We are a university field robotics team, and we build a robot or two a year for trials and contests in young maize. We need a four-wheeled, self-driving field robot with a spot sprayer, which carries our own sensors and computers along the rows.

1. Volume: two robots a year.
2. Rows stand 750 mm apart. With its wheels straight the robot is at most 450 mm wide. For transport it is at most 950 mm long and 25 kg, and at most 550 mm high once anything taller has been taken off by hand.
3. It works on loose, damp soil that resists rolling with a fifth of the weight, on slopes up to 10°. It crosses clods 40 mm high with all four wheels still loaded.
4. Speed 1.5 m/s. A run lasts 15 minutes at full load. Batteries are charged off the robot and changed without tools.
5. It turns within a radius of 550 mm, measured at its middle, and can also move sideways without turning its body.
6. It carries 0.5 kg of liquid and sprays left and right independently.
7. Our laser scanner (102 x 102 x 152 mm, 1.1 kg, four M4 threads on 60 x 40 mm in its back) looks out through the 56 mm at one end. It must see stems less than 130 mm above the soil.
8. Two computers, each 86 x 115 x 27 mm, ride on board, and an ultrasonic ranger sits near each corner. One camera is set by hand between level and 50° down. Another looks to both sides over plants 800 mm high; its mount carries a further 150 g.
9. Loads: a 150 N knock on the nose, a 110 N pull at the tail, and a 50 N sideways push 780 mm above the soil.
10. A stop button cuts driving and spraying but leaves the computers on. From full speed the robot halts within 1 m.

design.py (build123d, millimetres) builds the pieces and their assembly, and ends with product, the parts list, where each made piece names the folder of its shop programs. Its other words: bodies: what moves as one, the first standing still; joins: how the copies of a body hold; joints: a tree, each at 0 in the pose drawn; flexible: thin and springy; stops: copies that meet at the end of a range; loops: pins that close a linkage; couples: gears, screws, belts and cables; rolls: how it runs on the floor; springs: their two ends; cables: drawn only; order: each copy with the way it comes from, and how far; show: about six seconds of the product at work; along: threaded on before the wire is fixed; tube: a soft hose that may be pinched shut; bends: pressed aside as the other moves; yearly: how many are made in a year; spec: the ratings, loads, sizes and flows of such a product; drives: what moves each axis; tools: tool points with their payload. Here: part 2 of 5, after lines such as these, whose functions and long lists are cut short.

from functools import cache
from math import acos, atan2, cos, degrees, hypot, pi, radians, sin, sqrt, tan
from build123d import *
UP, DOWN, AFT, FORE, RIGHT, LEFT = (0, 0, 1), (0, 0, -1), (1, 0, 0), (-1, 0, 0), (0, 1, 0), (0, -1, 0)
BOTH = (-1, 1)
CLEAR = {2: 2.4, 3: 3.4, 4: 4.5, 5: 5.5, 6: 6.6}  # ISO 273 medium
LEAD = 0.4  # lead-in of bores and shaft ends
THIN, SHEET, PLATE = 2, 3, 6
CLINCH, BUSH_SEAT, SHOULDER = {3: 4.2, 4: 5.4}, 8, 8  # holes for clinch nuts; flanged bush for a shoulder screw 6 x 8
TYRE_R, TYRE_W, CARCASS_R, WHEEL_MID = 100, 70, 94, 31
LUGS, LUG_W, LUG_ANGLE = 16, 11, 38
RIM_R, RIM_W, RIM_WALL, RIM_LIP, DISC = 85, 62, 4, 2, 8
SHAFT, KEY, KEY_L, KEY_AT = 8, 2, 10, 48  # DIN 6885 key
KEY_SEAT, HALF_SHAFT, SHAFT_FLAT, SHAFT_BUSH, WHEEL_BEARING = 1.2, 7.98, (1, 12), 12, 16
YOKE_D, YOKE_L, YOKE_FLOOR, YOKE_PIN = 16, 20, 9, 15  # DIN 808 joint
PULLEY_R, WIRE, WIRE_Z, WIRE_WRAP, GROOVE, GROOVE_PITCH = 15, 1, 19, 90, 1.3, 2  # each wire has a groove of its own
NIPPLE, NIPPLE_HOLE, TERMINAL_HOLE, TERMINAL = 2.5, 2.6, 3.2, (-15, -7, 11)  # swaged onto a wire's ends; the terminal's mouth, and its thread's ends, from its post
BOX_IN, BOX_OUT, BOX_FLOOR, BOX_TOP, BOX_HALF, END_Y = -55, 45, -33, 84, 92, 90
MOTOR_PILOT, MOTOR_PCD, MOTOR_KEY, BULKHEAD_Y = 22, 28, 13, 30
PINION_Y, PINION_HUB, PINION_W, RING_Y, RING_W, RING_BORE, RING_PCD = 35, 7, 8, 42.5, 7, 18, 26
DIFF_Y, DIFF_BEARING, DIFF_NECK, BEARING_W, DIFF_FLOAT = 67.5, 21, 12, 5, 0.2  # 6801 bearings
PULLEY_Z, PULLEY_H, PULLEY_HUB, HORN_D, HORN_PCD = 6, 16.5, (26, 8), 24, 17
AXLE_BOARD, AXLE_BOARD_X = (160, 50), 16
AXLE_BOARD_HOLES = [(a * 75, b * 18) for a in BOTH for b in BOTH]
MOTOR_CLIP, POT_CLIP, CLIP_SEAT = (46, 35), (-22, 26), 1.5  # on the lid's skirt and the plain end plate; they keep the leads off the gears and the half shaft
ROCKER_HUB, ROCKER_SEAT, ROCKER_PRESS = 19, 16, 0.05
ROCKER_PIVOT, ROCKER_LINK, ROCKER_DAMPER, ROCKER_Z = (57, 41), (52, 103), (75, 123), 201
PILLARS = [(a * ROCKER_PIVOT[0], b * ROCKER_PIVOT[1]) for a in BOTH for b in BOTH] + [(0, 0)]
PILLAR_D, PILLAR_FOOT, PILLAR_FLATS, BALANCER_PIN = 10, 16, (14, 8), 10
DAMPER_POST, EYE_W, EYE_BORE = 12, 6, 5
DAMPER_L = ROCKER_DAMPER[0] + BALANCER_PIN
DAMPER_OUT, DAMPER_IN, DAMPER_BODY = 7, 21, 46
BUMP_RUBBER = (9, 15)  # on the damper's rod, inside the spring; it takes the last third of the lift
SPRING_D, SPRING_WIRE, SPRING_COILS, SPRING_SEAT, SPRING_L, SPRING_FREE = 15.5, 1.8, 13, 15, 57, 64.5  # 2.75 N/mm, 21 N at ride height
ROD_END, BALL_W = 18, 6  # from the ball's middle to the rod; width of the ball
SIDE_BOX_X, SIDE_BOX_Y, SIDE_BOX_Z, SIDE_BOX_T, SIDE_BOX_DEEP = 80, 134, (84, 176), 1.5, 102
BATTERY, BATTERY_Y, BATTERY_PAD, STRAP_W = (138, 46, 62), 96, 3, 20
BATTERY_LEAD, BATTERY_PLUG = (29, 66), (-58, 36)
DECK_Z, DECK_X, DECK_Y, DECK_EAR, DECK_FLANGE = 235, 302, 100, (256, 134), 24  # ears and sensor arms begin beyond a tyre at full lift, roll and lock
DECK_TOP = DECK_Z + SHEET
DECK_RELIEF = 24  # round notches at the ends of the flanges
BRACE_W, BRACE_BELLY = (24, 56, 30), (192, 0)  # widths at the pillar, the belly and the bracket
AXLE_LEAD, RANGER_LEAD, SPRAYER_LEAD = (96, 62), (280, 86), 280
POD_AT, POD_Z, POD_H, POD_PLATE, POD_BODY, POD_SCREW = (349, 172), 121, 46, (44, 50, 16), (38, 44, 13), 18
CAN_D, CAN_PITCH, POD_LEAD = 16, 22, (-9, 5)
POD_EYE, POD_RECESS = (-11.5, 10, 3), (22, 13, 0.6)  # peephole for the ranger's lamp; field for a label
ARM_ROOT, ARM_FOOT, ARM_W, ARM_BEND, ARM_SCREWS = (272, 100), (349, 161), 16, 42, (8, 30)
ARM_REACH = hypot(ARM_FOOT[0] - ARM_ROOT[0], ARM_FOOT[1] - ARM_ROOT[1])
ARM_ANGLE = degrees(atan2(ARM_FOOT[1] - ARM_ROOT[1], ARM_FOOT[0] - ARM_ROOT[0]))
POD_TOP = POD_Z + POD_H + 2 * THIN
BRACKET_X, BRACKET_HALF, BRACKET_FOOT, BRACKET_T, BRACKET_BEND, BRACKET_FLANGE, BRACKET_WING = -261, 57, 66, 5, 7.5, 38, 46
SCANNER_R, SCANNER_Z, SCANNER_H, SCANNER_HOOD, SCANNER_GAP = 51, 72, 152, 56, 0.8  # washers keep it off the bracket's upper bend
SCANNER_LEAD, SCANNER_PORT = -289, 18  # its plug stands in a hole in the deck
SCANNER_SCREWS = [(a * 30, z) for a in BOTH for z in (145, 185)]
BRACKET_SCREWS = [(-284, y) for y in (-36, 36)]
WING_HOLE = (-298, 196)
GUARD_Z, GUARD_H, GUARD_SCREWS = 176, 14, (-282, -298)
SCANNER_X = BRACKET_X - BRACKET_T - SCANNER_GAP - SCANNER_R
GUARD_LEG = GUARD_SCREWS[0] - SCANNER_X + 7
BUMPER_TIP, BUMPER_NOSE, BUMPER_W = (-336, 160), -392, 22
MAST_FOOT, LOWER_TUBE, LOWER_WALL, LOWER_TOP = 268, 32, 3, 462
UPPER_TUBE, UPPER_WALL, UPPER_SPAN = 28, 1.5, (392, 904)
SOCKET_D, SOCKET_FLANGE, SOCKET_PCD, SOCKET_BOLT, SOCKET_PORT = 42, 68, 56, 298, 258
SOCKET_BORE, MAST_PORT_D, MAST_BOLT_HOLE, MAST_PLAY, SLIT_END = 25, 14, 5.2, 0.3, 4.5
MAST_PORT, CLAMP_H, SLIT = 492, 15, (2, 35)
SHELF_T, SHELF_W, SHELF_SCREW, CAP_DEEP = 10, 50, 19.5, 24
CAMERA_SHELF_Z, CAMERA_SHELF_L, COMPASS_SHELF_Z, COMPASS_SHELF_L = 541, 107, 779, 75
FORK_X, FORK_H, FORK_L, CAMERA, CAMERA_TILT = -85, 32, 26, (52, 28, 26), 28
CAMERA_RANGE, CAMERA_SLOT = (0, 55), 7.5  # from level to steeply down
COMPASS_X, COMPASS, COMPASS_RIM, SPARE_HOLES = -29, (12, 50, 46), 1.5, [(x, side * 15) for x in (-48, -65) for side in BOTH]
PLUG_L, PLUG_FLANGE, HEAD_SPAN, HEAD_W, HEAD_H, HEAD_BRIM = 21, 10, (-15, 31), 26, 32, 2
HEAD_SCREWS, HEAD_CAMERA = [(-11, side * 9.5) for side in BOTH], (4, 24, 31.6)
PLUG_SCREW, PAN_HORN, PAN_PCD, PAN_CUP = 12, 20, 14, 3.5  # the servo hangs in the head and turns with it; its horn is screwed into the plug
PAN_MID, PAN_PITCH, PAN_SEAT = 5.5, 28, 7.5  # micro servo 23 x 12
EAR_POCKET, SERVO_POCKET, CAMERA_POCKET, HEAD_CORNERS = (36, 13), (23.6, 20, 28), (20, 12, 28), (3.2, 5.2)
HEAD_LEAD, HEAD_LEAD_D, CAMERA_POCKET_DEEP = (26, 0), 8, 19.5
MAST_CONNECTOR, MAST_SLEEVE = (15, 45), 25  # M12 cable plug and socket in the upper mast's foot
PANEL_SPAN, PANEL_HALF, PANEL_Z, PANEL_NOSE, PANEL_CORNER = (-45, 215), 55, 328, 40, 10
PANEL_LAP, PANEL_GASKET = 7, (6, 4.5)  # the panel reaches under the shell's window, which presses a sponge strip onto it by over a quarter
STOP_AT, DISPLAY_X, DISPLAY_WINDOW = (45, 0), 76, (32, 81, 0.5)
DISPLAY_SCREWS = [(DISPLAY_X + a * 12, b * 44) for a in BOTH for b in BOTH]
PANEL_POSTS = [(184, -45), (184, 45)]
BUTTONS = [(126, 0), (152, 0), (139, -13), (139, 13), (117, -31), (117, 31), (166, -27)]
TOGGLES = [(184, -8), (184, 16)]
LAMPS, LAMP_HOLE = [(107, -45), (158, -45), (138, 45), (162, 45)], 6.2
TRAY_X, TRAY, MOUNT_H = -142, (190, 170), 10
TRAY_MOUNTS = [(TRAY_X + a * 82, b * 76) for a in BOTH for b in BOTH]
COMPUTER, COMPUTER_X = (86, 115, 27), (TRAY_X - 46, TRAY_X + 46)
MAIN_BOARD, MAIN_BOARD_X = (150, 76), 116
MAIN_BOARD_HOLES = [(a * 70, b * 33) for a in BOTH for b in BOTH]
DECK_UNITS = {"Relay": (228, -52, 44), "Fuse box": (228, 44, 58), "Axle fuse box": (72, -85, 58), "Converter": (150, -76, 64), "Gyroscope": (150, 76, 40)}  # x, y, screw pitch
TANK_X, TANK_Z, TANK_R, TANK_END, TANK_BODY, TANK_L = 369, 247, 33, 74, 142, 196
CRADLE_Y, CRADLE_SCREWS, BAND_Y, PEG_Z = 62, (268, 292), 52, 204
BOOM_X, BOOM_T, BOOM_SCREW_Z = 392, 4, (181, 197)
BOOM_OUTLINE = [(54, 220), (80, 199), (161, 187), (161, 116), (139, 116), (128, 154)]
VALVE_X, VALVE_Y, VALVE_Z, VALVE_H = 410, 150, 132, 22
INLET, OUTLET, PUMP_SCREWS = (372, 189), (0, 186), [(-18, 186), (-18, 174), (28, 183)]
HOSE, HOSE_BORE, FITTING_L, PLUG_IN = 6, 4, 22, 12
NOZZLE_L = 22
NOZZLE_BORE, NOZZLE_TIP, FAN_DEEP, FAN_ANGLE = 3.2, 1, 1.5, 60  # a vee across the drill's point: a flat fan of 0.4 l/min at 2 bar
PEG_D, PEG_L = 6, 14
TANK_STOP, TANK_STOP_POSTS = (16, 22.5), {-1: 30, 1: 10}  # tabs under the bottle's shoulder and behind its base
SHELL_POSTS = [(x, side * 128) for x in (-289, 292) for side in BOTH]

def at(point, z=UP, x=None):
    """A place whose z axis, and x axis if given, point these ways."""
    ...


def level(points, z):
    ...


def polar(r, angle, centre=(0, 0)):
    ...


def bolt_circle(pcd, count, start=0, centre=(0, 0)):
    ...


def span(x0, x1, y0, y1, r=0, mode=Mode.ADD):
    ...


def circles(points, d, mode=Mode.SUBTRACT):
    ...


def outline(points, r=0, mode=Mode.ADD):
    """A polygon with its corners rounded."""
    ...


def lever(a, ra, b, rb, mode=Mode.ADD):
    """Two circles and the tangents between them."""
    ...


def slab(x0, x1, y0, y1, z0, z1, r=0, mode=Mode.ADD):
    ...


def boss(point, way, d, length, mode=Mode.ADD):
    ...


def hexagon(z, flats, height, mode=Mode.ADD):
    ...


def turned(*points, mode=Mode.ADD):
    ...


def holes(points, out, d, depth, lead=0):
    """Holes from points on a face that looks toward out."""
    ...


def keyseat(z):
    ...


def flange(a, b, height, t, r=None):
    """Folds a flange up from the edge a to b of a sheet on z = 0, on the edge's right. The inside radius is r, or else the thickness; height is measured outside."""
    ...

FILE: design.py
def make_balancer():
    reach = ROCKER_DAMPER[1]
    with BuildPart() as balancer:
        with BuildSketch():
            for side in BOTH:
                lever((0, 0), 14, (0, side * reach), 6)
                span(-BALANCER_PIN - 6, BALANCER_PIN + 6, side * reach - 7, side * reach + 7, 5)
            circles([(a * BALANCER_PIN, side * reach) for a in BOTH for side in BOTH], 3)
        extrude(amount=PLATE)
        holes([(0, 0, PLATE)], UP, ROCKER_SEAT, PLATE, LEAD)
    return balancer.part


def make_damper_post():
    r, top = (EYE_BORE - 0.06) / 2, DAMPER_POST + EYE_W + 0.3
    with BuildPart() as post:
        turned((1.55, 0), (4.5, 0, 0.3), (4.5, DAMPER_POST, 0.3), (r, DAMPER_POST), (r, top, 0.3), (1.55, top))
    return post.part


def make_spring():
    with BuildPart() as spring:
        with BuildSketch():
            Circle(SPRING_D / 2)
            Circle(SPRING_D / 2 - SPRING_WIRE, mode=Mode.SUBTRACT)
        extrude(amount=SPRING_L)
    return spring.part


def corners(point):
    return [(a * point[0], b * point[1]) for a in BOTH for b in BOTH]


DECK_ARM_SCREWS = [p for s in ARM_SCREWS for p in corners(polar(s, ARM_ANGLE, ARM_ROOT))]
DECK_CRADLE_SCREWS = [(x, side * CRADLE_Y) for x in CRADLE_SCREWS for side in BOTH]
DECK_GROMMETS = corners(BATTERY_LEAD) + corners(AXLE_LEAD)[2:] + corners(RANGER_LEAD) + [(SPRAYER_LEAD, 0)]
DECK_POSTS = [(MAIN_BOARD_X + x, y) for x, y in MAIN_BOARD_HOLES]
SOCKET_SCREWS = bolt_circle(SOCKET_PCD, 4, 45)


def unit_screws(name):
    x, y, pitch = DECK_UNITS[name]
    return [(x, y + a * pitch / 2) if x > PANEL_SPAN[1] else (x + a * pitch / 2, y) for a in BOTH]


def make_deck():
    fold = DECK_EAR[0] - DECK_RELIEF
    with BuildPart() as deck:
        with BuildSketch():
            span(-DECK_X + 20, DECK_X - 20, -DECK_Y, DECK_Y)
            circles(corners((fold + DECK_RELIEF / 2, DECK_Y)), DECK_RELIEF)
            for end in BOTH:
                span(end * DECK_EAR[0], end * DECK_X, -DECK_EAR[1], DECK_EAR[1], 10)
            circles(PILLARS, CLEAR[5])
            circles(SOCKET_SCREWS + TRAY_MOUNTS, CLINCH[4])
            circles(BRACKET_SCREWS, CLEAR[4])
            circles(SHELL_POSTS + [p for name in DECK_UNITS for p in unit_screws(name)], 3)
            circles(DECK_ARM_SCREWS + DECK_CRADLE_SCREWS + DECK_POSTS + PANEL_POSTS + DISPLAY_SCREWS[2:], CLEAR[3])
            circles(DECK_GROMMETS, 16)
            circles([(SCANNER_LEAD, 0)], SCANNER_PORT)
        extrude(amount=SHEET)
        for side in BOTH:
            flange((side * fold, side * DECK_Y), (-side * fold, side * DECK_Y), DECK_FLANGE, SHEET)
    return deck.part


def make_deck_brace():
    """It takes a knock on the bumper from the scanner bracket to a pillar."""
    ends = [(0, 0), ((Vector(BRACKET_SCREWS[0]) - Vector(PILLARS[0])).length, 0)]
    with BuildPart() as brace:
        with BuildSketch():
            for end, wide in zip(ends, BRACE_W[::2]):
                lever(BRACE_BELLY, BRACE_W[1] / 2, end, wide / 2)
            circles(ends[:1], CLEAR[5])
            circles(ends[1:], CLEAR[4])
        extrude(amount=PLATE)
    return brace.part


def make_electronics_plate():
    with BuildPart() as plate:
        with BuildSketch():
            RectangleRounded(*TRAY, 6)
            circles([(x - TRAY_X, y) for x, y in TRAY_MOUNTS], CLEAR[4])
            circles([(x - TRAY_X, side * 40) for x in COMPUTER_X for side in BOTH], CLEAR[3])
            circles([(x - TRAY_X, 0) for x in COMPUTER_X], 56)
        extrude(amount=THIN)
    return plate.part


def panel_outline(gap=0):
    with BuildSketch() as plan:
        span(PANEL_SPAN[0] - gap, PANEL_SPAN[1] + gap, -PANEL_HALF - gap, PANEL_HALF + gap)
        fillet(plan.vertices().group_by(Axis.X)[0], PANEL_NOSE + gap)
        fillet(plan.vertices().group_by(Axis.X)[-1], PANEL_CORNER + gap)
    return plan.sketch


def make_panel():
    plan = panel_outline(PANEL_LAP)
    with BuildPart() as panel:
        with BuildSketch():
            add(plan)
            span(DISPLAY_X - 11, DISPLAY_X + 11, -37, 37, 1, Mode.SUBTRACT)
            circles([(0, 0)], LOWER_TUBE + 0.6)
            circles([STOP_AT], 16.2)
            circles(BUTTONS, 12.2)
            circles(TOGGLES, 6.2)
            circles(LAMPS, LAMP_HOLE)
            circles(DISPLAY_SCREWS + PANEL_POSTS, CLEAR[3])
        extrude(amount=THIN)
    return panel.part


# ---------------------------------------------------------------- rangers and nose
ARM_FOOT_SCREWS = [polar(ARM_REACH + a * 4, ARM_ANGLE, ARM_ROOT) for a in BOTH]


def make_sensor_arm():
    """x runs from its root to the pod, y is the height above the soil."""
    outer, inner, under = ARM_REACH + ARM_W / 2, ARM_REACH - ARM_W / 2, DECK_Z - ARM_W
    with BuildPart() as arm:
        with BuildSketch() as side:
            outline([(0, DECK_Z), (0, under + 3), (ARM_SCREWS[1], under), (inner, under), (inner, POD_TOP), (outer, POD_TOP), (outer, DECK_Z)])
            fillet(side.vertices().sort_by_distance((outer, DECK_Z))[0], ARM_BEND)
            fillet(side.vertices().sort_by_distance((inner, under))[0], ARM_BEND - ARM_W)
        extrude(amount=PLATE / 2, both=True)
        holes([(s, DECK_Z, 0) for s in ARM_SCREWS], RIGHT, 3, 10)
        holes([(ARM_REACH + a * 4, POD_TOP, 0) for a in BOTH], LEFT, 3, 9)
    return arm.part


def make_pod_roof():
    with BuildPart() as roof:
        with BuildSketch():
            RectangleRounded(*POD_PLATE)
            circles([(0, side * POD_SCREW) for side in BOTH], CLEAR[3])
            circles([(Vector(p) - Vector(POD_AT)).rotate(Axis.Z, -45) for p in ARM_FOOT_SCREWS], CLEAR[3])
            circles([POD_LEAD], 6)
        extrude(amount=THIN)
    return roof.part


def make_pod_floor():
    with BuildPart() as floor:
        with BuildSketch():
            RectangleRounded(*POD_PLATE)
            circles([(0, side * POD_SCREW) for side in BOTH], CLEAR[3])
        extrude(amount=THIN)
    return floor.part


def make_pod_housing():
    (deep, wide, corner), (low, high, sunk) = POD_BODY, POD_RECESS
    with BuildPart() as housing:
        with BuildSketch():
            RectangleRounded(deep, wide, corner)
            RectangleRounded(deep - 4, wide - 4, corner - 2, mode=Mode.SUBTRACT)
            circles([(0, side * POD_SCREW) for side in BOTH], 7, Mode.ADD)
            circles([(0, side * POD_SCREW) for side in BOTH], CLEAR[3])
        extrude(amount=POD_H)
        holes([(deep / 2, 0, (POD_H + a * CAN_PITCH) / 2) for a in BOTH], AFT, CAN_D + 0.4, 4)
        holes([(deep / 2, *POD_EYE[:2])], AFT, POD_EYE[2], 4)
        with BuildSketch(Plane.XY.offset(low)):
            span(-deep, corner - deep / 2 - 3, wide / 2 - corner + 3, wide)
            RectangleRounded(deep - 2 * sunk, wide - 2 * sunk, corner - sunk, mode=Mode.SUBTRACT)
        extrude(amount=high, mode=Mode.SUBTRACT)
    return housing.part


def make_scanner_bracket():
    """Drawn on its back: x is across the robot, y the height above the soil, z points forward."""
    t, r = BRACKET_T, BRACKET_BEND
    x, low, high = BRACKET_HALF - t - r, BRACKET_FOOT + t + r, DECK_Z - t - r
    with BuildPart() as bracket:
        with BuildSketch():
            span(2 - x, x - 2, low, high)
            span(-x, x, 150, high - 4)
            circles(SCANNER_SCREWS, CLEAR[4])
        extrude(amount=t)
        flange((2 - x, low), (x - 2, low), BRACKET_FLANGE, t, r)
        flange((x - 2, high), (2 - x, high), BRACKET_FLANGE, t, r)
        flange((x, 150), (x, high - 4), BRACKET_WING, t, r)
        flange((-x, high - 4), (-x, 150), BRACKET_WING, t, r)
        slab(-11, 11, DECK_Z - t, DECK_Z, BRACKET_X - SCANNER_LEAD - 10, BRACKET_FLANGE, mode=Mode.SUBTRACT)  # room for the scanner's plug
        holes([(y, DECK_Z, BRACKET_X - sx) for sx, y in BRACKET_SCREWS], RIGHT, 4, t)
        holes([(y, BRACKET_FOOT, BRACKET_X - sx) for sx, y in BRACKET_SCREWS], LEFT, 4, t)
        holes([(BRACKET_HALF, GUARD_Z, BRACKET_X - sx) for sx in GUARD_SCREWS], AFT, 3, 2 * BRACKET_HALF)
        holes([(BRACKET_HALF, WING_HOLE[1], BRACKET_X - WING_HOLE[0])], AFT, CLEAR[5], 2 * BRACKET_HALF)
    return bracket.part


def make_scanner_guard():
    with BuildPart() as guard:
        with BuildSketch():
            for r, mode in ((BRACKET_HALF + THIN, Mode.ADD), (BRACKET_HALF, Mode.SUBTRACT)):
                lever((0, 0), r, (2 * GUARD_LEG, 0), r, mode)
            span(GUARD_LEG, 200, -100, 100, mode=Mode.SUBTRACT)
        extrude(amount=GUARD_H / 2, both=True)
        holes([(x - SCANNER_X, 100, 0) for x in GUARD_SCREWS], RIGHT, CLEAR[3], 200)
    return guard.part


def make_bumper():
    rise = BUMPER_TIP[0] - BUMPER_NOSE
    r = (BUMPER_TIP[1] ** 2 + rise ** 2) / (2 * rise)
    centre, sweep_ = (BUMPER_NOSE + r, 0), degrees(acos(1 - rise / r))
    with BuildPart() as bumper:
        with BuildSketch():
            SlotArc(Edge.make_three_point_arc(*(polar(r, 180 + a * sweep_, centre) for a in (-1, 0, 1))), BUMPER_W)
            for (x, y), side in zip(BRACKET_SCREWS, BOTH):
                lever((x, y), 11, polar(r, 180 - side * sweep_ / 2, centre), 8)
            lever(BRACKET_SCREWS[0], 8, BRACKET_SCREWS[1], 8)
            for mid in (-0.75, -0.25, 0.25, 0.75):
                SlotArc(Edge.make_three_point_arc(*(polar(r, 180 + (mid + a * 0.18) * sweep_, centre) for a in (-1, 0, 1))), BUMPER_W - 14, mode=Mode.SUBTRACT)
            circles(BRACKET_SCREWS, CLEAR[4])
        extrude(amount=PLATE, dir=UP)
    return bumper.part


# ---------------------------------------------------------------- mast
def make_mast_socket():
    top, seat = PANEL_Z - DECK_TOP, MAST_FOOT - DECK_TOP
    with BuildPart() as socket:
        turned((SOCKET_BORE / 2, 0), (SOCKET_FLANGE / 2, 0, LEAD), (SOCKET_FLANGE / 2, PLATE, LEAD), (SOCKET_D / 2, PLATE), (SOCKET_D / 2, top, LEAD), (LOWER_TUBE / 2 + 0.1, top, 0.8), (LOWER_TUBE / 2 + 0.1, seat), (SOCKET_BORE / 2, seat))
        holes(level(SOCKET_SCREWS, 0), DOWN, CLEAR[4], PLATE)
        holes([(0, SOCKET_D / 2, SOCKET_BOLT - DECK_TOP)], RIGHT, MAST_BOLT_HOLE, SOCKET_D)
        holes([(0, SOCKET_D / 2, SOCKET_PORT - DECK_TOP)], RIGHT, MAST_PORT_D, SOCKET_D)
    return socket.part


def make_lower_mast():
    """Its top is bored out for the upper mast."""
    length, seat, r, bored = LOWER_TOP - MAST_FOOT, UPPER_SPAN[0] - MAST_FOOT, LOWER_TUBE / 2, (UPPER_TUBE + MAST_PLAY) / 2
    with BuildPart() as tube:
        turned((r - LOWER_WALL, 0), (r, 0), (r, length), (bored, length, LEAD), (bored, seat), (r - LOWER_WALL, seat))
        slab(0, LOWER_TUBE, -SLIT[0] / 2, SLIT[0] / 2, length - SLIT[1], length, mode=Mode.SUBTRACT)
        holes([(LOWER_TUBE / 2, 0, length - SLIT[1])], AFT, SLIT_END, LOWER_TUBE / 2)
        holes([(0, LOWER_TUBE / 2, SOCKET_BOLT - MAST_FOOT)], RIGHT, MAST_BOLT_HOLE, LOWER_TUBE)
    return tube.part


PAN_HORN_SCREWS, PLUG_SCREW_WAY = bolt_circle(PAN_PCD, 2, 90), Vector(polar(1, 45))


def make_upper_mast():
    low, high = UPPER_SPAN
    with BuildPart() as tube:
        with BuildSketch():
            Circle(UPPER_TUBE / 2)
            Circle(UPPER_TUBE / 2 - UPPER_WALL, mode=Mode.SUBTRACT)
        extrude(amount=high - low)
        holes([(0, UPPER_TUBE / 2, MAST_PORT - low)], RIGHT, MAST_PORT_D, UPPER_TUBE / 2)
        holes([PLUG_SCREW_WAY * UPPER_TUBE / 2 + (0, 0, high - low - PLUG_SCREW)], PLUG_SCREW_WAY, CLEAR[4], UPPER_TUBE / 2)
    return tube.part


def make_mast_plug():
    r, floor = UPPER_TUBE / 2 - UPPER_WALL - 0.1, PLUG_FLANGE - PAN_CUP
    with BuildPart() as plug:
        turned((4, -PLUG_L), (r, -PLUG_L, 1), (r, 0), (UPPER_TUBE / 2, 0), (UPPER_TUBE / 2, PLUG_FLANGE, LEAD), (PAN_HORN / 2, PLUG_FLANGE, LEAD), (PAN_HORN / 2, floor), (4, floor))
        holes(level(PAN_HORN_SCREWS, -PLUG_L), DOWN, CLEAR[3], PLUG_L + floor)
        holes([PLUG_SCREW_WAY * r - (0, 0, PLUG_SCREW)], PLUG_SCREW_WAY, 4, r)
    return plug.part


PAN_SCREWS = [(PAN_MID + a * PAN_PITCH / 2, 0) for a in BOTH]


def make_head_housing():
    """A cap over the pan servo, with the camera in its end."""
    wide, low, high = CAMERA_POCKET
    with BuildPart() as head:
        slab(*HEAD_SPAN, -HEAD_W / 2, HEAD_W / 2, 0, HEAD_H)
        fillet(head.edges().filter_by(Axis.Z).group_by(Axis.X)[0], 3)
        for (length, across, deep), corner in zip(((*EAR_POCKET, PAN_SEAT), SERVO_POCKET), HEAD_CORNERS):
            slab(PAN_MID - length / 2, PAN_MID + length / 2, -across / 2, across / 2, 0, deep, corner, Mode.SUBTRACT)
        with BuildSketch(Plane.YZ.offset(HEAD_SPAN[1])):
            span(-wide / 2, wide / 2, low, high, HEAD_CORNERS[0])
        extrude(amount=-CAMERA_POCKET_DEEP, mode=Mode.SUBTRACT)
        holes(level(PAN_SCREWS, PAN_SEAT), DOWN, 2, 8)
        holes(level(HEAD_SCREWS, HEAD_H), UP, CLEAR[3], HEAD_H)
        holes([(*HEAD_LEAD, 0)], DOWN, HEAD_LEAD_D, (low + high) / 2)
    return head.part


def make_head_floor():
    with BuildPart() as floor:
        with BuildSketch():
            span(HEAD_SPAN[0] - HEAD_BRIM, HEAD_SPAN[1] + HEAD_CAMERA[0], -HEAD_W / 2 - HEAD_BRIM, HEAD_W / 2 + HEAD_BRIM, 2)
            circles([(0, 0)], PAN_HORN + 1)
            circles([HEAD_LEAD], 6)
            circles(HEAD_SCREWS, 3)
        extrude(amount=SHEET)
    return floor.part


def shelf(length, screws, d):
    with BuildPart() as bracket:
        with BuildSketch() as plan:
            span(-length, -0.5, -SHELF_W / 2, SHELF_W / 2)
            fillet(plan.vertices().group_by(Axis.X)[0], 3)
            Circle(UPPER_TUBE / 2, mode=Mode.SUBTRACT)
            circles(screws, d)
        extrude(amount=SHELF_T)
        holes([(-0.5, side * SHELF_SCREW, SHELF_T / 2) for side in BOTH], AFT, 4, 15)
    return bracket.part


FORK_SCREWS = [(FORK_X + a * 7, 0) for a in BOTH]
COMPASS_SCREWS = [(COMPASS_X, side * 12) for side in BOTH]


def make_camera_shelf():
    return shelf(CAMERA_SHELF_L, FORK_SCREWS, 3)


def make_compass_shelf():
    return shelf(COMPASS_SHELF_L, COMPASS_SCREWS + SPARE_HOLES, CLEAR[3])


def make_shelf_cap():
    with BuildPart() as cap:
        with BuildSketch():
            span(0.5, CAP_DEEP, -SHELF_W / 2, SHELF_W / 2, 1)
            Circle(UPPER_TUBE / 2, mode=Mode.SUBTRACT)
            span(5, UPPER_TUBE / 2 + 4.5, -6, 6, 2, Mode.SUBTRACT)  # the cables pass here
        extrude(amount=SHELF_T)
        holes([(CAP_DEEP, side * SHELF_SCREW, SHELF_T / 2) for side in BOTH], AFT, CLEAR[4], CAP_DEEP)
    return cap.part


def make_camera_fork():
    y, top, (low, high), play = CAMERA[1] / 2 - THIN, FORK_H + 7, CAMERA_RANGE, degrees((CLEAR[3] - 3) / 2 / CAMERA_SLOT)
    with BuildPart() as fork:
        slab(-FORK_L / 2, FORK_L / 2, -y, y, 0, THIN)
        for side in BOTH:
            flange((side * FORK_L / 2, side * y), (-side * FORK_L / 2, side * y), top, THIN)
        fillet(fork.edges().filter_by(Axis.Y).group_by(Axis.Z)[-1], 11)
        holes([(x - FORK_X, 0, THIN) for x, _ in FORK_SCREWS], UP, CLEAR[3], THIN)
        with BuildSketch(Plane.XZ):
            circles([(0, FORK_H)], CLEAR[3], Mode.ADD)
            SlotArc(Edge.make_three_point_arc(*(polar(CAMERA_SLOT, 180 + a, (0, FORK_H)) for a in (low + play, CAMERA_TILT, high - play))), CLEAR[3])
        extrude(amount=CAMERA[1], both=True, mode=Mode.SUBTRACT)
    return fork.part


# ---------------------------------------------------------------- sprayer
def make_cradle():
    """x as in the robot, y is the height above the soil."""
    with BuildPart() as cradle:
        with BuildSketch():
            outline([(258, DECK_Z), (258, DECK_Z - 14), (300, DECK_Z - 18), (356, 172), (BOOM_X, 172), (BOOM_X, 222), (TANK_X, 222), (TANK_X, DECK_Z)], 2)
            circles([(TANK_X, TANK_Z)], 2 * TANK_R)
            circles([INLET], 10)
            circles([(TANK_X, PEG_Z)], 4)
            circles([(338, 207)], 16)
        extrude(amount=PLATE / 2, both=True)
        holes([(x, DECK_Z, 0) for x in CRADLE_SCREWS], RIGHT, 3, 10)
        holes([(BOOM_X, z, 0) for z in BOOM_SCREW_Z], AFT, 3, 9)
    return cradle.part


def make_tank_stop():
    wide, high = TANK_STOP
    with BuildPart() as stop:
        with BuildSketch():
            span(-wide / 2, wide / 2, -6, high, 3)
            circles([(0, 0)], CLEAR[4])
        extrude(amount=THIN)
    return stop.part


BOOM_SCREWS = [(side * CRADLE_Y, z) for side in BOTH for z in BOOM_SCREW_Z]
VALVE_SCREWS = [(side * VALVE_Y, VALVE_Z + a * 6) for side in BOTH for a in BOTH]


def make_boom():
    """x is across the robot, y the height above the soil."""
    with BuildPart() as boom:
        with BuildSketch():
            outline(BOOM_OUTLINE + [(-y, z) for y, z in BOOM_OUTLINE[::-1]], 5)
            span(-43, 43, 199, 212, 3, Mode.SUBTRACT)
            for side in BOTH:
                outline([(side * 76, 163), (side * 130, 163), (side * 130, 182), (side * 76, 190)], 3, Mode.SUBTRACT)
            circles(BOOM_SCREWS + VALVE_SCREWS + PUMP_SCREWS, CLEAR[3])
            circles([OUTLET], 12)
        extrude(amount=BOOM_T)
    return boom.part


def make_nozzle():
    stem, cone, vee = PLUG_IN + 5, NOZZLE_BORE / 2 / tan(radians(59)), FAN_DEEP * tan(radians(FAN_ANGLE / 2))
    with BuildPart() as nozzle:
        turned((0, 0), (6.5, 0, 1.5), (6.5, 12), (8.5, 12, 0.5), (8.5, 18, 0.5), (5, 18), (5, NOZZLE_L), (HOSE / 2, NOZZLE_L), (HOSE / 2, NOZZLE_L + stem, LEAD),
               (NOZZLE_BORE / 2, NOZZLE_L + stem), (NOZZLE_BORE / 2, NOZZLE_TIP + cone), (0, NOZZLE_TIP))
        with BuildSketch(Plane.XZ):
            outline([(-vee, 0), (vee, 0), (0, FAN_DEEP)])
        extrude(amount=10, both=True, mode=Mode.SUBTRACT)
    return nozzle.part


# ---------------------------------------------------------------- standard parts
PITCH = {2: 0.4, 3: 0.5, 4: 0.7, 5: 0.8, 6: 1}
FLATS = {3: 5.5, 4: 7, 5: 8, 6: 10}


def make_cap_screw(d, length):
    head, key = {2: (3.8, 1.5), 3: (5.5, 2.5), 4: (7, 3), 5: (8.5, 4)}[d]
    with BuildPart() as screw:
        turned((0, -length), (d / 2, -length, 0.12 * d), (d / 2, 0), (head / 2, 0), (head / 2, d, d / 10), (0, d))
        hexagon(0.45 * d, key, d, Mode.SUBTRACT)
    return screw.part


def make_button_screw(d, length):
    head, high, key = {3: (5.7, 1.65, 2), 4: (7.6, 2.2, 2.5), 5: (9.5, 2.75, 3)}[d]
    with BuildPart() as screw:
        with BuildSketch(Plane.XZ):
            with BuildLine():
                Polyline((0.62 * key, high), (0, high), (0, -length), (0.38 * d, -length), (d / 2, 0.12 * d - length), (d / 2, 0), (head / 2, 0), (head / 2, 0.15 * high))
                RadiusArc((head / 2, 0.15 * high), (0.62 * key, high), -0.7 * head)
            make_face()
        revolve()
        hexagon(0.4 * high, key, high, Mode.SUBTRACT)
    return screw.part


def make_set_screw(d, length):
    with BuildPart() as screw:
        turned((0, -length), (d / 2, -length, 0.12 * d), (d / 2, 0), (0, 0))
        hexagon(-d / 2, d / 2, d, Mode.SUBTRACT)
    return screw.part


def make_shoulder_screw():
    with BuildPart() as screw:
        turned((0, -14.5), (2.5, -14.5, 0.5), (2.5, -8), (2.99, -8), (2.99, 0), (5, 0), (5, 4.5, LEAD), (0, 4.5))
        hexagon(2, 3, 3, Mode.SUBTRACT)
    return screw.part


def make_nut(d, flats, high, collar=0):
    with BuildPart() as nut:
        hexagon(0, flats, high)
        if collar:
            turned((0, high), (0.47 * flats, high), (0.4 * flats, high + collar), (0, high + collar))
        holes([(0, 0, 0)], DOWN, d, high + collar)
    return nut.part


def make_ring(bore, outside, length, flange_d=0):
    """Washer, spacer or bush from z = 0."""
    with BuildPart() as ring:
        if flange_d:
            turned((bore / 2, -1), (flange_d / 2, -1), (flange_d / 2, 0), (outside / 2, 0), (outside / 2, length, 0.3), (bore / 2, length))
        else:
            turned((bore / 2, 0), (outside / 2, 0), (outside / 2, length), (bore / 2, length))
    return ring.part


def make_standoff(d, length, stud=0):
    with BuildPart() as standoff:
        hexagon(0, FLATS[d], length)
        holes([(0, 0, 0)], DOWN, d, min(length - 3 * bool(stud), 12))
        if stud:
            boss((0, 0, length), UP, d, stud)
        elif length > 24:
            holes([(0, 0, length)], UP, d, 12)
    return standoff.part


def make_pin(d, length):
    with BuildPart() as pin:
        turned((0, 0), (d / 2, 0, 0.3), (d / 2, length, 0.3), (0, length))
    return pin.part


def make_clinch_nut(d, outside, high):
    with BuildPart() as nut:
        turned((d / 2, -0.9), (CLINCH[d] / 2, -0.9), (CLINCH[d] / 2, 0), (outside / 2, 0), (outside / 2, high), (d / 2, high))
    return nut.part


def make_wire_nipple():
    bore = PULLEY_R + 0.1 - HORN_D / 2
    with BuildPart() as nipple:
        add(make_pin(NIPPLE, 5))
        holes([(NIPPLE, 0, bore)], AFT, WIRE + 0.1, 2 * NIPPLE)
    return nipple.part


def make_key():
    with BuildPart() as key:
        with BuildSketch():
            SlotOverall(KEY_L, KEY)
        extrude(amount=KEY)
    return key.part


def make_grommet(bore, hole, outside, wall, lip):
    with BuildPart() as grommet:
        turned((bore / 2, -lip), (outside / 2, -lip, 0.6), (outside / 2, 0), (hole / 2, 0), (hole / 2, wall), (outside / 2, wall), (outside / 2, wall + lip, 0.6), (bore / 2, wall + lip))
    return grommet.part


def make_rod_end():
    with BuildPart() as eye:
        Cylinder(6, 4.5)
        fillet(eye.edges().filter_by(GeomType.CIRCLE), 0.6)
        boss((5, 0, 0), AFT, 3, 22)
        Sphere(4, mode=Mode.SUBTRACT)
    return eye.part


def make_rod_end_ball():
    with BuildPart() as ball:
        Sphere(3.97)
        Box(8, 8, BALL_W, mode=Mode.INTERSECT)
        Cylinder(1.52, BALL_W, mode=Mode.SUBTRACT)
    return ball.part


# ---------------------------------------------------------------- bought units
def make_tyre():
    half, rim, bead = TYRE_W / 2, RIM_W / 2, RIM_R - 2.6  # stretched 3 % onto the rim
    with BuildPart() as lug:
        with BuildSketch(Plane.YZ.offset(RIM_R - 2)):
            lever((-12, 4), LUG_W / 2 - 1, (half * tan(radians(LUG_ANGLE)) - 12, half + 2), LUG_W / 2 + 1)
        extrude(amount=TYRE_R - RIM_R + 4)
        turned((CARCASS_R - 4, -half + 1), (TYRE_R - 4, -half + 1), (TYRE_R, 14 - half), (TYRE_R, half - 14), (TYRE_R - 4, half - 1), (CARCASS_R - 4, half - 1), mode=Mode.INTERSECT)
    with BuildPart() as tyre:
        side = [(bead, rim - 3), (bead + RIM_LIP, rim - 3), (bead + RIM_LIP, half, 1), (CARCASS_R - 2, half), (CARCASS_R, half - 10)]
        turned(*side, *[(p[0], -p[1], *p[2:]) for p in side[::-1]])
        with PolarLocations(0, LUGS, 4):
            add(lug.solid())
        with PolarLocations(0, LUGS, 4 + 180 / LUGS):
            add(lug.solid().mirror(Plane.XY))
    return tyre.part


def make_gear_motor():
    with BuildPart() as motor:
        turned((0, -98), (15, -98, 1), (15, -85), (17.9, -85, 1), (17.9, -28), (18, -28), (18, 0, 0.5), (MOTOR_PILOT / 2 - 0.02, 0), (MOTOR_PILOT / 2 - 0.02, 2.5, 0.3), (0, 2.5))
        holes([(0, 0, 2.5)], UP, SHAFT + 0.06, 12.5)
        holes(level(bolt_circle(MOTOR_PCD, 4, 45), 0), UP, 3, 7)
    return motor.part


def make_motor_shaft():
    with BuildPart() as shaft:
        turned((0, -10), (SHAFT / 2 - 0.01, -10), (SHAFT / 2 - 0.01, 20, LEAD), (0, 20))
        keyseat(MOTOR_KEY)
    return shaft.part


def make_differential():
    """z is the distance from the module's middle."""
    first, face, last, neck = BULKHEAD_Y + PLATE, RING_Y + RING_W, END_Y - PLATE - DIFF_FLOAT, DIFF_NECK / 2
    with BuildPart() as case:
        turned((4.05, first - BEARING_W, 0.8), (neck, first - BEARING_W, 0.3), (neck, first), (7.25, first), (7.25, RING_Y), (RING_BORE / 2 - 0.02, RING_Y, 0.3), (RING_BORE / 2 - 0.02, face), (16, face), (16, last - 1, 2),
               (7.25, last - 1), (7.25, last), (neck, last), (neck, last + BEARING_W, 0.3), (4.05, last + BEARING_W, 0.8), (4.05, DIFF_Y + 11.05), (11, DIFF_Y + 11.05), (11, DIFF_Y - 11.05), (4.05, DIFF_Y - 11.05))
        holes(level(bolt_circle(RING_PCD, 4), face), DOWN, 3, 6.5)
    return case.part


def make_side_gear():
    with BuildPart() as gear:
        turned((0, 0.25), (6, 0.25), (10.95, 5), (10.95, 11), (0, 11))
        with BuildSketch():
            Circle(SHAFT / 2 + 0.01)
            span(3.02, 5, -4, 4, mode=Mode.SUBTRACT)
        extrude(amount=11, mode=Mode.SUBTRACT)
        holes([(0, 0, 11)], UP, SHAFT - 2 * SHAFT_FLAT[0], 2, SHAFT_FLAT[0] + LEAD)
    return gear.part


def make_yoke(turn):
    """Half of a universal joint about the origin; its eyes lie turn degrees from the pin's hole."""
    with BuildPart() as yoke:
        boss((0, 0, -3.5), UP, YOKE_D, YOKE_L + 3.5)
        with BuildSketch(Plane.YZ.rotated((0, 0, turn))):
            lever((0, 0), 3, (0, 8), 3.5)
            span(-YOKE_D, YOKE_D, 7.5, YOKE_L)
        extrude(amount=YOKE_D, both=True, mode=Mode.INTERSECT)
        Box(11.4, 2 * YOKE_D, 15, rotation=(0, 0, turn), mode=Mode.SUBTRACT)
        holes([(*polar(YOKE_D / 2, turn), 0)], (*polar(1, turn), 0), 3.56, YOKE_D)
        holes([(0, 0, YOKE_L)], UP, SHAFT, YOKE_L - YOKE_FLOOR, 0.3)
        holes([(YOKE_D / 2, 0, YOKE_PIN)], AFT, 3, YOKE_D)
    return yoke.part


def make_joint_cross():
    with BuildPart() as cross:
        Box(6, 6, 6)
        for way in (AFT, FORE, RIGHT, LEFT):
            boss((0, 0, 0), way, 4.6, 5.65)
            boss((0, 0, 0), way, 3.5, 7.6)
    return cross.part


def make_servo(length, wide, ears, ear_t, pitch, across, hole, up, down, end, collar, collar_h, spline):
    """The ears' underside is z = 0, the output is on the z axis, and the case's longer end lies toward +x."""
    mid = length / 2 - end
    with BuildPart() as servo:
        slab(-end, length - end, -wide / 2, wide / 2, -down, up, 2)
        slab(mid - ears / 2, mid + ears / 2, -wide / 2, wide / 2, 0, ear_t, 2)
        boss((0, 0, up), UP, collar, collar_h)
        holes([(mid + a * pitch / 2, y, ear_t) for a in BOTH for y in sorted({-across / 2, across / 2})], UP, hole, ear_t)
        holes([(0, 0, up + collar_h)], UP, spline + 0.1, 6)
    return servo.part


def make_servo_horn(collar, spline, d, high, pcd, arms=0):
    """Output shaft with its horn and the horn's screw; the horn is round, or has two arms so wide."""
    top = collar + 1 + high
    with BuildPart() as horn:
        turned((0, collar - 6), (spline / 2, collar - 6), (spline / 2, collar + 1), (d / 2 - 0.03, collar + 1), (d / 2 - 0.03, top, 0.3), (3.5, top), (3.5, top + 2, 0.8), (0, top + 2))
        if arms:
            slab(-arms / 2, arms / 2, -d, d, 0, top + 2, mode=Mode.INTERSECT)
        holes(level(bolt_circle(pcd, 2 if arms else 4, 90), top), UP, 3, high)
    return horn.part

def make_potentiometer():
    with BuildPart() as pot:
        turned((0, -10), (8.5, -10, 0.5), (8.5, 0), (3.5, 0), (3.5, 5), (3.03, 5), (3.03, -4), (0, -4))
        slab(-5, 5, -14, -7, -4, -1)
    return pot.part


def make_pot_shaft():
    with BuildPart() as shaft:
        turned((0, -4), (2.99, -4), (2.99, 14, 0.3), (0, 14))
        slab(2, 4, -3, 3, 7, 14, mode=Mode.SUBTRACT)
    return shaft.part


def make_revolved(*profile):
    """A round bought part by its half section."""
    with BuildPart() as part:
        turned(*profile)
    return part.part


def make_socket(d):
    r = d / 2
    with BuildPart() as socket:
        turned((0, -9), (r, -9, 0.5), (r, 0), (r + 1.5, 0), (r + 1.5, 2), (r - 0.5, 2), (r - 0.5, 8), (r - 2, 8), (r - 2, 1), (0, 1))
    return socket.part


def make_plug(d):
    """Angled plug: it enters along -z, and its lead leaves toward +x."""
    r = d / 2
    with BuildPart() as plug:
        turned((0, -1), (r - 2, -1, 0.4), (r - 2, 6), (r + 1, 6, 0.5), (r + 1, 14, 0.5), (r - 0.5, 14), (r - 0.5, 28, 2), (0, 28))
        boss((0, 0, 21), AFT, 10, 13)
    return plug.part


def make_mast_connector(pins):
    with BuildPart() as half:
        add(make_pin(*MAST_CONNECTOR))
        if pins:
            boss((0, 0, 0), DOWN, 12, 8)
        else:
            holes([(0, 0, 0)], DOWN, 12, 10)
    return half.part


def make_damper_body():
    piston = DAMPER_L - 52
    with BuildPart() as body:
        turned((0, 3), (2.9, 3), (2.9, 7), (5.5, 7, 1), (5.5, SPRING_SEAT - 3), (8, SPRING_SEAT - 3), (8, SPRING_SEAT), (5.5, SPRING_SEAT), (5.5, DAMPER_BODY, 1),
               (1.53, DAMPER_BODY), (1.53, piston + 3 + DAMPER_OUT), (4.5, piston + 3 + DAMPER_OUT), (4.5, piston - DAMPER_IN), (0, piston - DAMPER_IN))
        boss((-EYE_W / 2, 0, 0), AFT, 9, EYE_W)
        holes([(EYE_W / 2, 0, 0)], AFT, EYE_BORE, EYE_W)
    return body.part


def make_damper_rod():
    piston, seat = DAMPER_L - 52, SPRING_SEAT + SPRING_L
    with BuildPart() as rod:
        turned((0, piston), (4.46, piston), (4.46, piston + 3), (1.5, piston + 3), (1.5, seat + 3), (2.9, seat + 3), (2.9, DAMPER_L - 3), (0, DAMPER_L - 3))
        boss((-EYE_W / 2, 0, DAMPER_L), AFT, 9, EYE_W)
        holes([(EYE_W / 2, 0, DAMPER_L)], AFT, EYE_BORE, EYE_W)
    return rod.part


def make_bump_rubber():
    """It is pushed onto the rod through its slit."""
    with BuildPart() as rubber:
        add(make_ring(3, *BUMP_RUBBER))
        slab(0, BUMP_RUBBER[0], -1.1, 1.1, 0, BUMP_RUBBER[1], mode=Mode.SUBTRACT)
    return rubber.part


def make_spring_seat():
    with BuildPart() as seat:
        turned((1.5, 0), (8, 0), (8, 3, 1), (1.5, 3))
        slab(0, 9, -1.5, 1.5, 0, 3, mode=Mode.SUBTRACT)
    return seat.part


def make_block(length, wide, high, corner=2):
    with BuildPart() as block:
        slab(-length / 2, length / 2, -wide / 2, wide / 2, 0, high, corner)
    return block.part


def make_battery():
    (x, z), face = BATTERY_PLUG, -BATTERY[1] / 2
    with BuildPart() as battery:
        add(make_block(*BATTERY, 4))
        slab(x - 4, x + 4, face, face + 7, z - 8, z + 8, mode=Mode.SUBTRACT)  # XT60 socket
    return battery.part


def make_battery_strap():
    y, top = BATTERY[1] / 2, SIDE_BOX_T + BATTERY_PAD + BATTERY[2]
    with BuildPart() as strap:
        with BuildSketch(Plane.YZ):
            span(-y - 1.5, y + 1.5, -1.5, top + 1.5, 1.5)
            span(-y, y, 0, top, mode=Mode.SUBTRACT)
        extrude(amount=STRAP_W / 2, both=True)
    return strap.part


def make_deck_unit(pitch, wide, high):
    """A potted unit with two mounting ears and four two-pole terminals on top."""
    with BuildPart() as unit:
        slab(-pitch / 2 - 4, pitch / 2 + 4, -6, 6, 0, 3, 3)
        slab(6 - pitch / 2, pitch / 2 - 6, -wide / 2, wide / 2, 0, high, 2)
        for x in (-9, -3, 3, 9):
            for side in BOTH:
                slab(x - 2.5, x + 2.5, side * 0.4, side * 5.4, high, high + 7)
        holes([(a * pitch / 2, 0, 3) for a in BOTH], UP, CLEAR[3], 3)
    return unit.part


def make_computer():
    length, wide, high = COMPUTER
    with BuildPart() as computer:
        slab(-length / 2, length / 2, -wide / 2, wide / 2, 0, high, 5)
        for x in range(-30, 31, 10):
            slab(x - 2, x + 2, -wide / 2, wide / 2, high - 3, high, mode=Mode.SUBTRACT)
        for x in (-26, 0, 26):
            for side in BOTH:
                slab(x - 7, x + 7, side * wide / 2, side * (wide / 2 + 2), 8, 18)
        holes([(0, side * 40, 0) for side in BOTH], DOWN, 3, 7)
    return computer.part


def make_board(size, screws):
    with BuildPart() as board:
        with BuildSketch():
            Rectangle(*size)
            circles(screws, 3.2)
        extrude(amount=1.6)
    return board.part


def make_axle_board():
    return make_board(AXLE_BOARD, AXLE_BOARD_HOLES)


def make_main_board():
    return make_board(MAIN_BOARD, MAIN_BOARD_HOLES)


def make_display():
    screws = [(x - DISPLAY_X, y, -10) for x, y in DISPLAY_SCREWS]
    with BuildPart() as display:
        slab(-16, 16, -48, 48, -10, -8.4, 1)
        slab(-10.7, 10.7, -36.7, 36.7, -8.4, 1.5, 1)
        for p in screws:
            boss(p, UP, 6, 10)
        holes(screws, DOWN, 3.2, 10)
    return display.part


def make_panel_gasket():
    outer, inner = panel_outline(0.5 + PANEL_GASKET[0]), panel_outline(0.5)
    with BuildPart() as gasket:
        with BuildSketch():
            add(outer)
            add(inner, mode=Mode.SUBTRACT)
        extrude(amount=PANEL_GASKET[1])
    return gasket.part


def make_toggle():
    with BuildPart() as toggle:
        slab(-6.5, 6.5, -6, 6, -14, 0, 0.5)
        boss((0, 0, 0), UP, 6, 8)
        boss((0, 0, 7), (0.13, 0, 1), 2.6, 11)
    return toggle.part


def make_ranger():
    with BuildPart() as ranger:
        slab(-1.6, 0, -10, 10, -21.5, 21.5)
        slab(-7, -1.6, -5, 5, 6, 12)
        for a in BOTH:
            boss((0, 0, a * CAN_PITCH / 2), AFT, CAN_D, 13)
            holes([(13, 0, a * CAN_PITCH / 2)], AFT, CAN_D - 3, 1)
    return ranger.part


def make_scanner():
    with BuildPart() as scanner:
        with BuildSketch(Plane.XY.offset(SCANNER_HOOD)) as plan:
            Rectangle(2 * SCANNER_R, 2 * SCANNER_R)
            fillet(plan.vertices().group_by(Axis.X)[0], 42)
            fillet(plan.vertices().group_by(Axis.X)[-1], 8)
        extrude(amount=SCANNER_H - SCANNER_HOOD)
        chamfer(scanner.edges().group_by(Axis.Z)[0], 3)
        boss((SCANNER_LEAD - SCANNER_X, 0, SCANNER_H), UP, 15, 16)
        holes([(SCANNER_R, y, z - SCANNER_Z) for y, z in SCANNER_SCREWS], AFT, 4, 9)
    return scanner.part


def make_seat_clamp():
    with BuildPart() as clamp:
        with BuildSketch():
            Circle(LOWER_TUBE / 2 + 3.5)
            span(10, 29, -8, 8, 2)
            Circle(LOWER_TUBE / 2, mode=Mode.SUBTRACT)
            span(0, 30, -1.5, 1.5, mode=Mode.SUBTRACT)
        extrude(amount=CLAMP_H)
        holes([(23.5, 8, CLAMP_H / 2)], RIGHT, 5.2, 16)
    return clamp.part


def make_clamp_lever():
    """Cam lever with its bolt."""
    with BuildPart() as handle:
        with BuildSketch(Plane.XY.offset(2.5)):
            circles([(23.5, -14.5)], 13, Mode.ADD)
            SlotArc(Edge.make_three_point_arc((23.5, -17), (4, -23.5), (-14, -19)), 4)
        extrude(amount=CLAMP_H - 5, dir=UP)
        boss((23.5, -12, CLAMP_H / 2), RIGHT, 5, 30)
    return handle.part


def make_mast_tape(high):
    with BuildPart() as tape:
        with BuildSketch():
            lever((0, 0), UPPER_TUBE / 2 + 0.6, (12, 0), 6.6)
            lever((0, 0), UPPER_TUBE / 2, (12, 0), 6, Mode.SUBTRACT)
        extrude(amount=high)
    return tape.part


def make_cable_clip(bundle):
    """Its leads run along x."""
    middle = CLIP_SEAT + bundle / 2
    with BuildPart() as clip:
        with BuildSketch(Plane.YZ):
            circles([(0, middle)], bundle + 2, Mode.ADD)
            circles([(0, middle)], bundle)
            span(-0.7, 0.7, middle, middle + bundle + 1, mode=Mode.SUBTRACT)
        extrude(amount=3, both=True)
        slab(-6, 6, -6, 6, 0, 1, 1)
    return clip.part


def make_camera():
    """The origin is its pivot; it looks toward -x."""
    length, wide, high = CAMERA
    with BuildPart() as camera:
        with BuildSketch(Plane.XZ):
            span(20 - length, 20, -5, high - 5, 5)
        extrude(amount=wide / 2, both=True)
        with BuildSketch(Plane.XZ):
            span(24 - length, 10, 4, high - 8, 2)
        extrude(amount=wide / 2, both=True, mode=Mode.SUBTRACT)
        holes([(20 - length, 0, 10)], FORE, 12, 5)
        for side in BOTH:
            holes([(x, side * wide / 2, 0) for x in (0, -CAMERA_SLOT)], (0, side, 0), 3, 7)
    return camera.part


def make_camera_core():
    length, wide, high = CAMERA
    with BuildPart() as core:
        with BuildSketch(Plane.XZ):
            span(24 - length, 10, 4, high - 8, 2)
        extrude(amount=wide / 2 - 0.3, both=True)
        boss((25 - length, 0, 10), FORE, 12, 7)
        holes([(18 - length, 0, 10)], FORE, 8, 1.5)
    return core.part


def make_head_camera():
    """Its back is x = 0, with a boss that enters the head; it looks toward +x."""
    (deep, wide, high), (across, low, top) = HEAD_CAMERA, CAMERA_POCKET
    with BuildPart() as camera:
        with BuildSketch(Plane.YZ):
            span(-wide / 2, wide / 2, (HEAD_H - high) / 2, (HEAD_H + high) / 2, 3)
        extrude(amount=deep)
        fillet(camera.edges().group_by(Axis.X)[-1], 1.5)
        with BuildSketch(Plane.YZ):
            span(0.2 - across / 2, across / 2 - 0.2, low + 0.2, top - 0.2, 3)
        extrude(amount=-3)
        boss((deep, 0, HEAD_H / 2), AFT, 9, 1)
        holes([(deep + 1, 0, HEAD_H / 2)], AFT, 6, 1)
    return camera.part


def make_compass_lid():
    deep, wide, high = COMPASS
    with BuildPart() as lid:
        slab(deep / 2 - 1.5, deep / 2 - 0.3, COMPASS_RIM - wide / 2, wide / 2 - COMPASS_RIM, COMPASS_RIM, high - COMPASS_RIM)
    return lid.part


def make_compass():
    deep, wide, high = COMPASS
    with BuildPart() as compass:
        add(make_block(*COMPASS, 1))
        slab(deep / 2 - 1.5, deep / 2, COMPASS_RIM - wide / 2, wide / 2 - COMPASS_RIM, COMPASS_RIM, high - COMPASS_RIM, mode=Mode.SUBTRACT)
        holes([(0, y, 0) for _, y in COMPASS_SCREWS], DOWN, 3, 8)
    return compass.part


def make_tank():
    with BuildPart() as tank:
        for wall, mode in ((0, Mode.ADD), (1, Mode.SUBTRACT)):
            r, neck = TANK_R - wall, 14 - 2 * wall
            with BuildSketch(Plane.XZ) as half:
                outline([(0, wall), (r, wall), (r, TANK_BODY + 8 - wall / 2), (neck, TANK_L - 18 - wall / 2), (neck, TANK_L), (0, TANK_L)])
                fillet(half.vertices().sort_by_distance((r, wall))[0], 8 - wall)
                fillet(half.vertices().sort_by_distance((r, TANK_BODY))[0], 28 - wall)
            revolve(mode=mode)
    return tank.part


def make_tank_cap():
    with BuildPart() as cap:
        turned((14, -16), (16.5, -16), (16.5, 3, 1.5), (5.5, 3), (4.5, 10), (HOSE / 2 - 0.1, 10), (HOSE / 2 - 0.1, 0), (14, 0))
        holes(level(bolt_circle(34, 18), 3), UP, 2.4, 17)
        boss((10, 0, 3), UP, 5, 1)  # valve that lets air in and no water out
    return cap.part


def make_tank_band():
    with BuildPart() as band:
        with BuildSketch():
            lever((0, 0), TANK_R + 1.5, (0, PEG_Z - TANK_Z), PEG_D / 2 + 1.5)
            lever((0, 0), TANK_R, (0, PEG_Z - TANK_Z), PEG_D / 2, Mode.SUBTRACT)
        extrude(amount=3.5, both=True)
    return band.part


def make_pump():
    """Its mounting face is x = 0; y and z as in the robot."""
    x = INLET[0] - BOOM_X
    with BuildPart() as pump:
        slab(-30, 0, -26, 36, 165, 198, 2)
        boss((-30, 5, 181), FORE, 28, 40)
        holes([(0, y, z) for y, z in PUMP_SCREWS], AFT, 3, 8)
        holes([(0, *OUTLET)], AFT, HOSE, PLUG_IN)
        holes([(0, *OUTLET)], AFT, HOSE_BORE, 24)
        holes([(x, -26, INLET[1])], LEFT, HOSE, PLUG_IN)
        holes([(x, -26, INLET[1])], LEFT, HOSE_BORE, 26)
        slab(x - 4, x + 4, -8, 8, 180, 194, mode=Mode.SUBTRACT)
    return pump.part


def make_valve():
    back = BOOM_X + BOOM_T - VALVE_X
    with BuildPart() as valve:
        slab(back, 8, -8, 8, -VALVE_H / 2, VALVE_H / 2, 1.5)
        holes([(0, 0, VALVE_H / 2)], UP, 2.5, VALVE_H)
        for a in BOTH:
            holes([(0, 0, a * VALVE_H / 2)], (0, 0, a), 5, 5)
            holes([(back, 0, a * 6)], FORE, 3, 6.6)
    return valve.part


def make_branch(stem, ways, reach):
    """Plug-in elbow or tee: its stem points to -z, and each way has a socket for the hose."""
    with BuildPart() as branch:
        turned((0, -stem), (HOSE / 2, -stem, LEAD), (HOSE / 2, -7), (5.5, -7, 1), (5.5, 6, 1.5), (0, 6))
        for way in ways:
            boss((0, 0, 0), way, 10, reach)
        holes([(0, 0, -stem)], DOWN, 3.5, stem + 1)
        for way in ways:
            holes([Vector(way) * reach], way, HOSE, PLUG_IN)
            holes([Vector(way) * reach], way, HOSE_BORE, reach)
    return branch.part


def make_hose(points, bend):
    with BuildPart() as hose:
        with BuildLine() as path:
            FilletPolyline(*points, radius=bend)
        with BuildSketch(Plane(origin=points[0], z_dir=Vector(points[1]) - Vector(points[0]))):
            Circle(HOSE / 2)
            Circle(HOSE_BORE / 2, mode=Mode.SUBTRACT)
        sweep(path=path.line)
    return hose.part


# ---------------------------------------------------------------- where each piece goes, in the order of assembly
PLACES, BODIES = {}, {"frame": []}
JOINS, JOINTS, STOPS, LOOPS, COUPLES, SPRINGS, BENDS, DRIVES, WHEELS, CABLES = ([] for _ in range(10))


def travel(name):
    """How far a piece or group is moved on its way in."""
    piece = name.rpartition("-")[0]
    if " screw M" in piece:
        return int(piece.rpartition("x")[2]) + 5
    return 260 if name[0] == "@" or piece in ("Long half shaft", "Mast seal", "Shell") else 85 if piece in ("Short half shaft", "Spring", "Tyre", "Lower mast", "Battery", "Mast sleeve") else 30


class Bench:
    """A group of pieces that is put together step by step, in a frame of its own."""

    def __init__(self, name, frame=Location(), body="frame"):
        self.name, self.frame, self.body, self.steps = name, frame, body, []

    def aside(self, name, place=Location(), body=None):
        return Bench(f"{self.name} {name}".strip(), self.frame * place, body or self.body)

    def point(self, p):
        return [round(v, 4) for v in (self.frame * Pos(*p)).position]

    def way(self, d):
        return [round(v, 6) for v in (self.frame * Pos(*d)).position - self.frame.position]

    def copy(self, piece, place, body=None):
        PLACES.setdefault(piece, []).append(self.frame * place)
        name = f"{piece}-{len(PLACES[piece])}"
        BODIES.setdefault(body or self.body, []).append(name)
        return name

    def step(self, names, way):
        how = {"in_place": way} if isinstance(way, str) else {"path": [self.way(d) for d in way]} if isinstance(way, list) else {"from": self.way(way), "travel": travel(names[0])}
        self.steps.append({"put": names, **(how if self.steps else {})})
        return names

    def put(self, piece, places, way=UP, body=None, **joins):
        """Copies of a piece that come from one way; joins are given as press=copy, glue=copy and so on."""
        names = self.step([self.copy(piece, place, body) for place in (places if isinstance(places, list) else [places])], way)
        JOINS.extend([name, other, kind] for name in names for kind, other in joins.items())
        return names if isinstance(places, list) else names[0]

    def fit(self, piece, points, way=UP, body=None, **joins):
        """Screws, nuts and the like, standing on a face that looks the way they come from."""
        return self.put(piece, [at(p, way) for p in points], way, body, **joins)

    def unit(self, way, *parts):
        return self.step([self.copy(*part) for part in parts], way)

    def take(self, group, way=UP):
        self.steps += [{"group": group.name, "steps": group.steps}]
        self.step(["@" + group.name], way)

    def joint(self, name, on, moves, point, axis, limits=None, kind="hinge", **more):
        JOINTS.append({"name": name, "type": kind, "on": on, "moves": moves, "at": self.point(point), "axis": self.way(axis), **({"range": limits} if limits else {}), **more})

    def cable(self, d, finish, *points):
        """Each point is a place and a direction, and the body that carries it if that isn't the group's."""
        CABLES.append({"d": d, "finish": finish, "through": [[p[2] if len(p) > 2 else self.body, self.point(p[0]), self.way(Vector(p[1]).normalized())] for p in points]})

    def lead(self, d, finish, *points):
        self.cable(d, finish, *self.bent(d, *points))

    def bent(self, d, *points):
        """An electric cable's way through corners, each bent to four diameters' radius; a fourth entry names the body that carries a corner."""
        spots, bodies = [Vector(p[:3]) for p in points], [p[3] if len(p) > 3 else self.body for p in points]
        through = [(spots[0], spots[1] - spots[0], bodies[0])]
        for before, here, after, body in zip(spots, spots[1:], spots[2:], bodies[1:]):
            a, b = here - before, after - here
            reach = min(4 * d * tan(radians(a.get_angle(b)) / 2), (0.95 if before is spots[0] else 0.49) * a.length, (0.95 if after is spots[-1] else 0.49) * b.length)
            through += [(here - a.normalized() * reach, a, body), (here + b.normalized() * reach, b, body)]
        return [*through, (spots[-1], spots[-1] - spots[-2], bodies[-1])]

    def pair(self, d, finish, across, *points):
        """A lead and its black return, side by side."""
        for a, colour in zip(BOTH, (finish, "black rubber")):
            self.lead(d, colour, *[tuple(Vector(p) + Vector(across).normalized() * (a * max(0.55 * d, 1.8))) for p in points])


def hand(end, side):
    return "left" if end * side < 0 else "right"


def rod_end(bench, point, toward, rod_body, ball_body):
    out = tuple(-Vector(toward))
    bench.fit("Nut M3", [Vector(point) + Vector(toward) * ROD_END], out, rod_body)
    bench.unit(out, ("Rod end", at(point, Vector(UP) - Vector(toward) * Vector(toward).Z, toward), rod_body), ("Rod end ball", Pos(*point), ball_body))
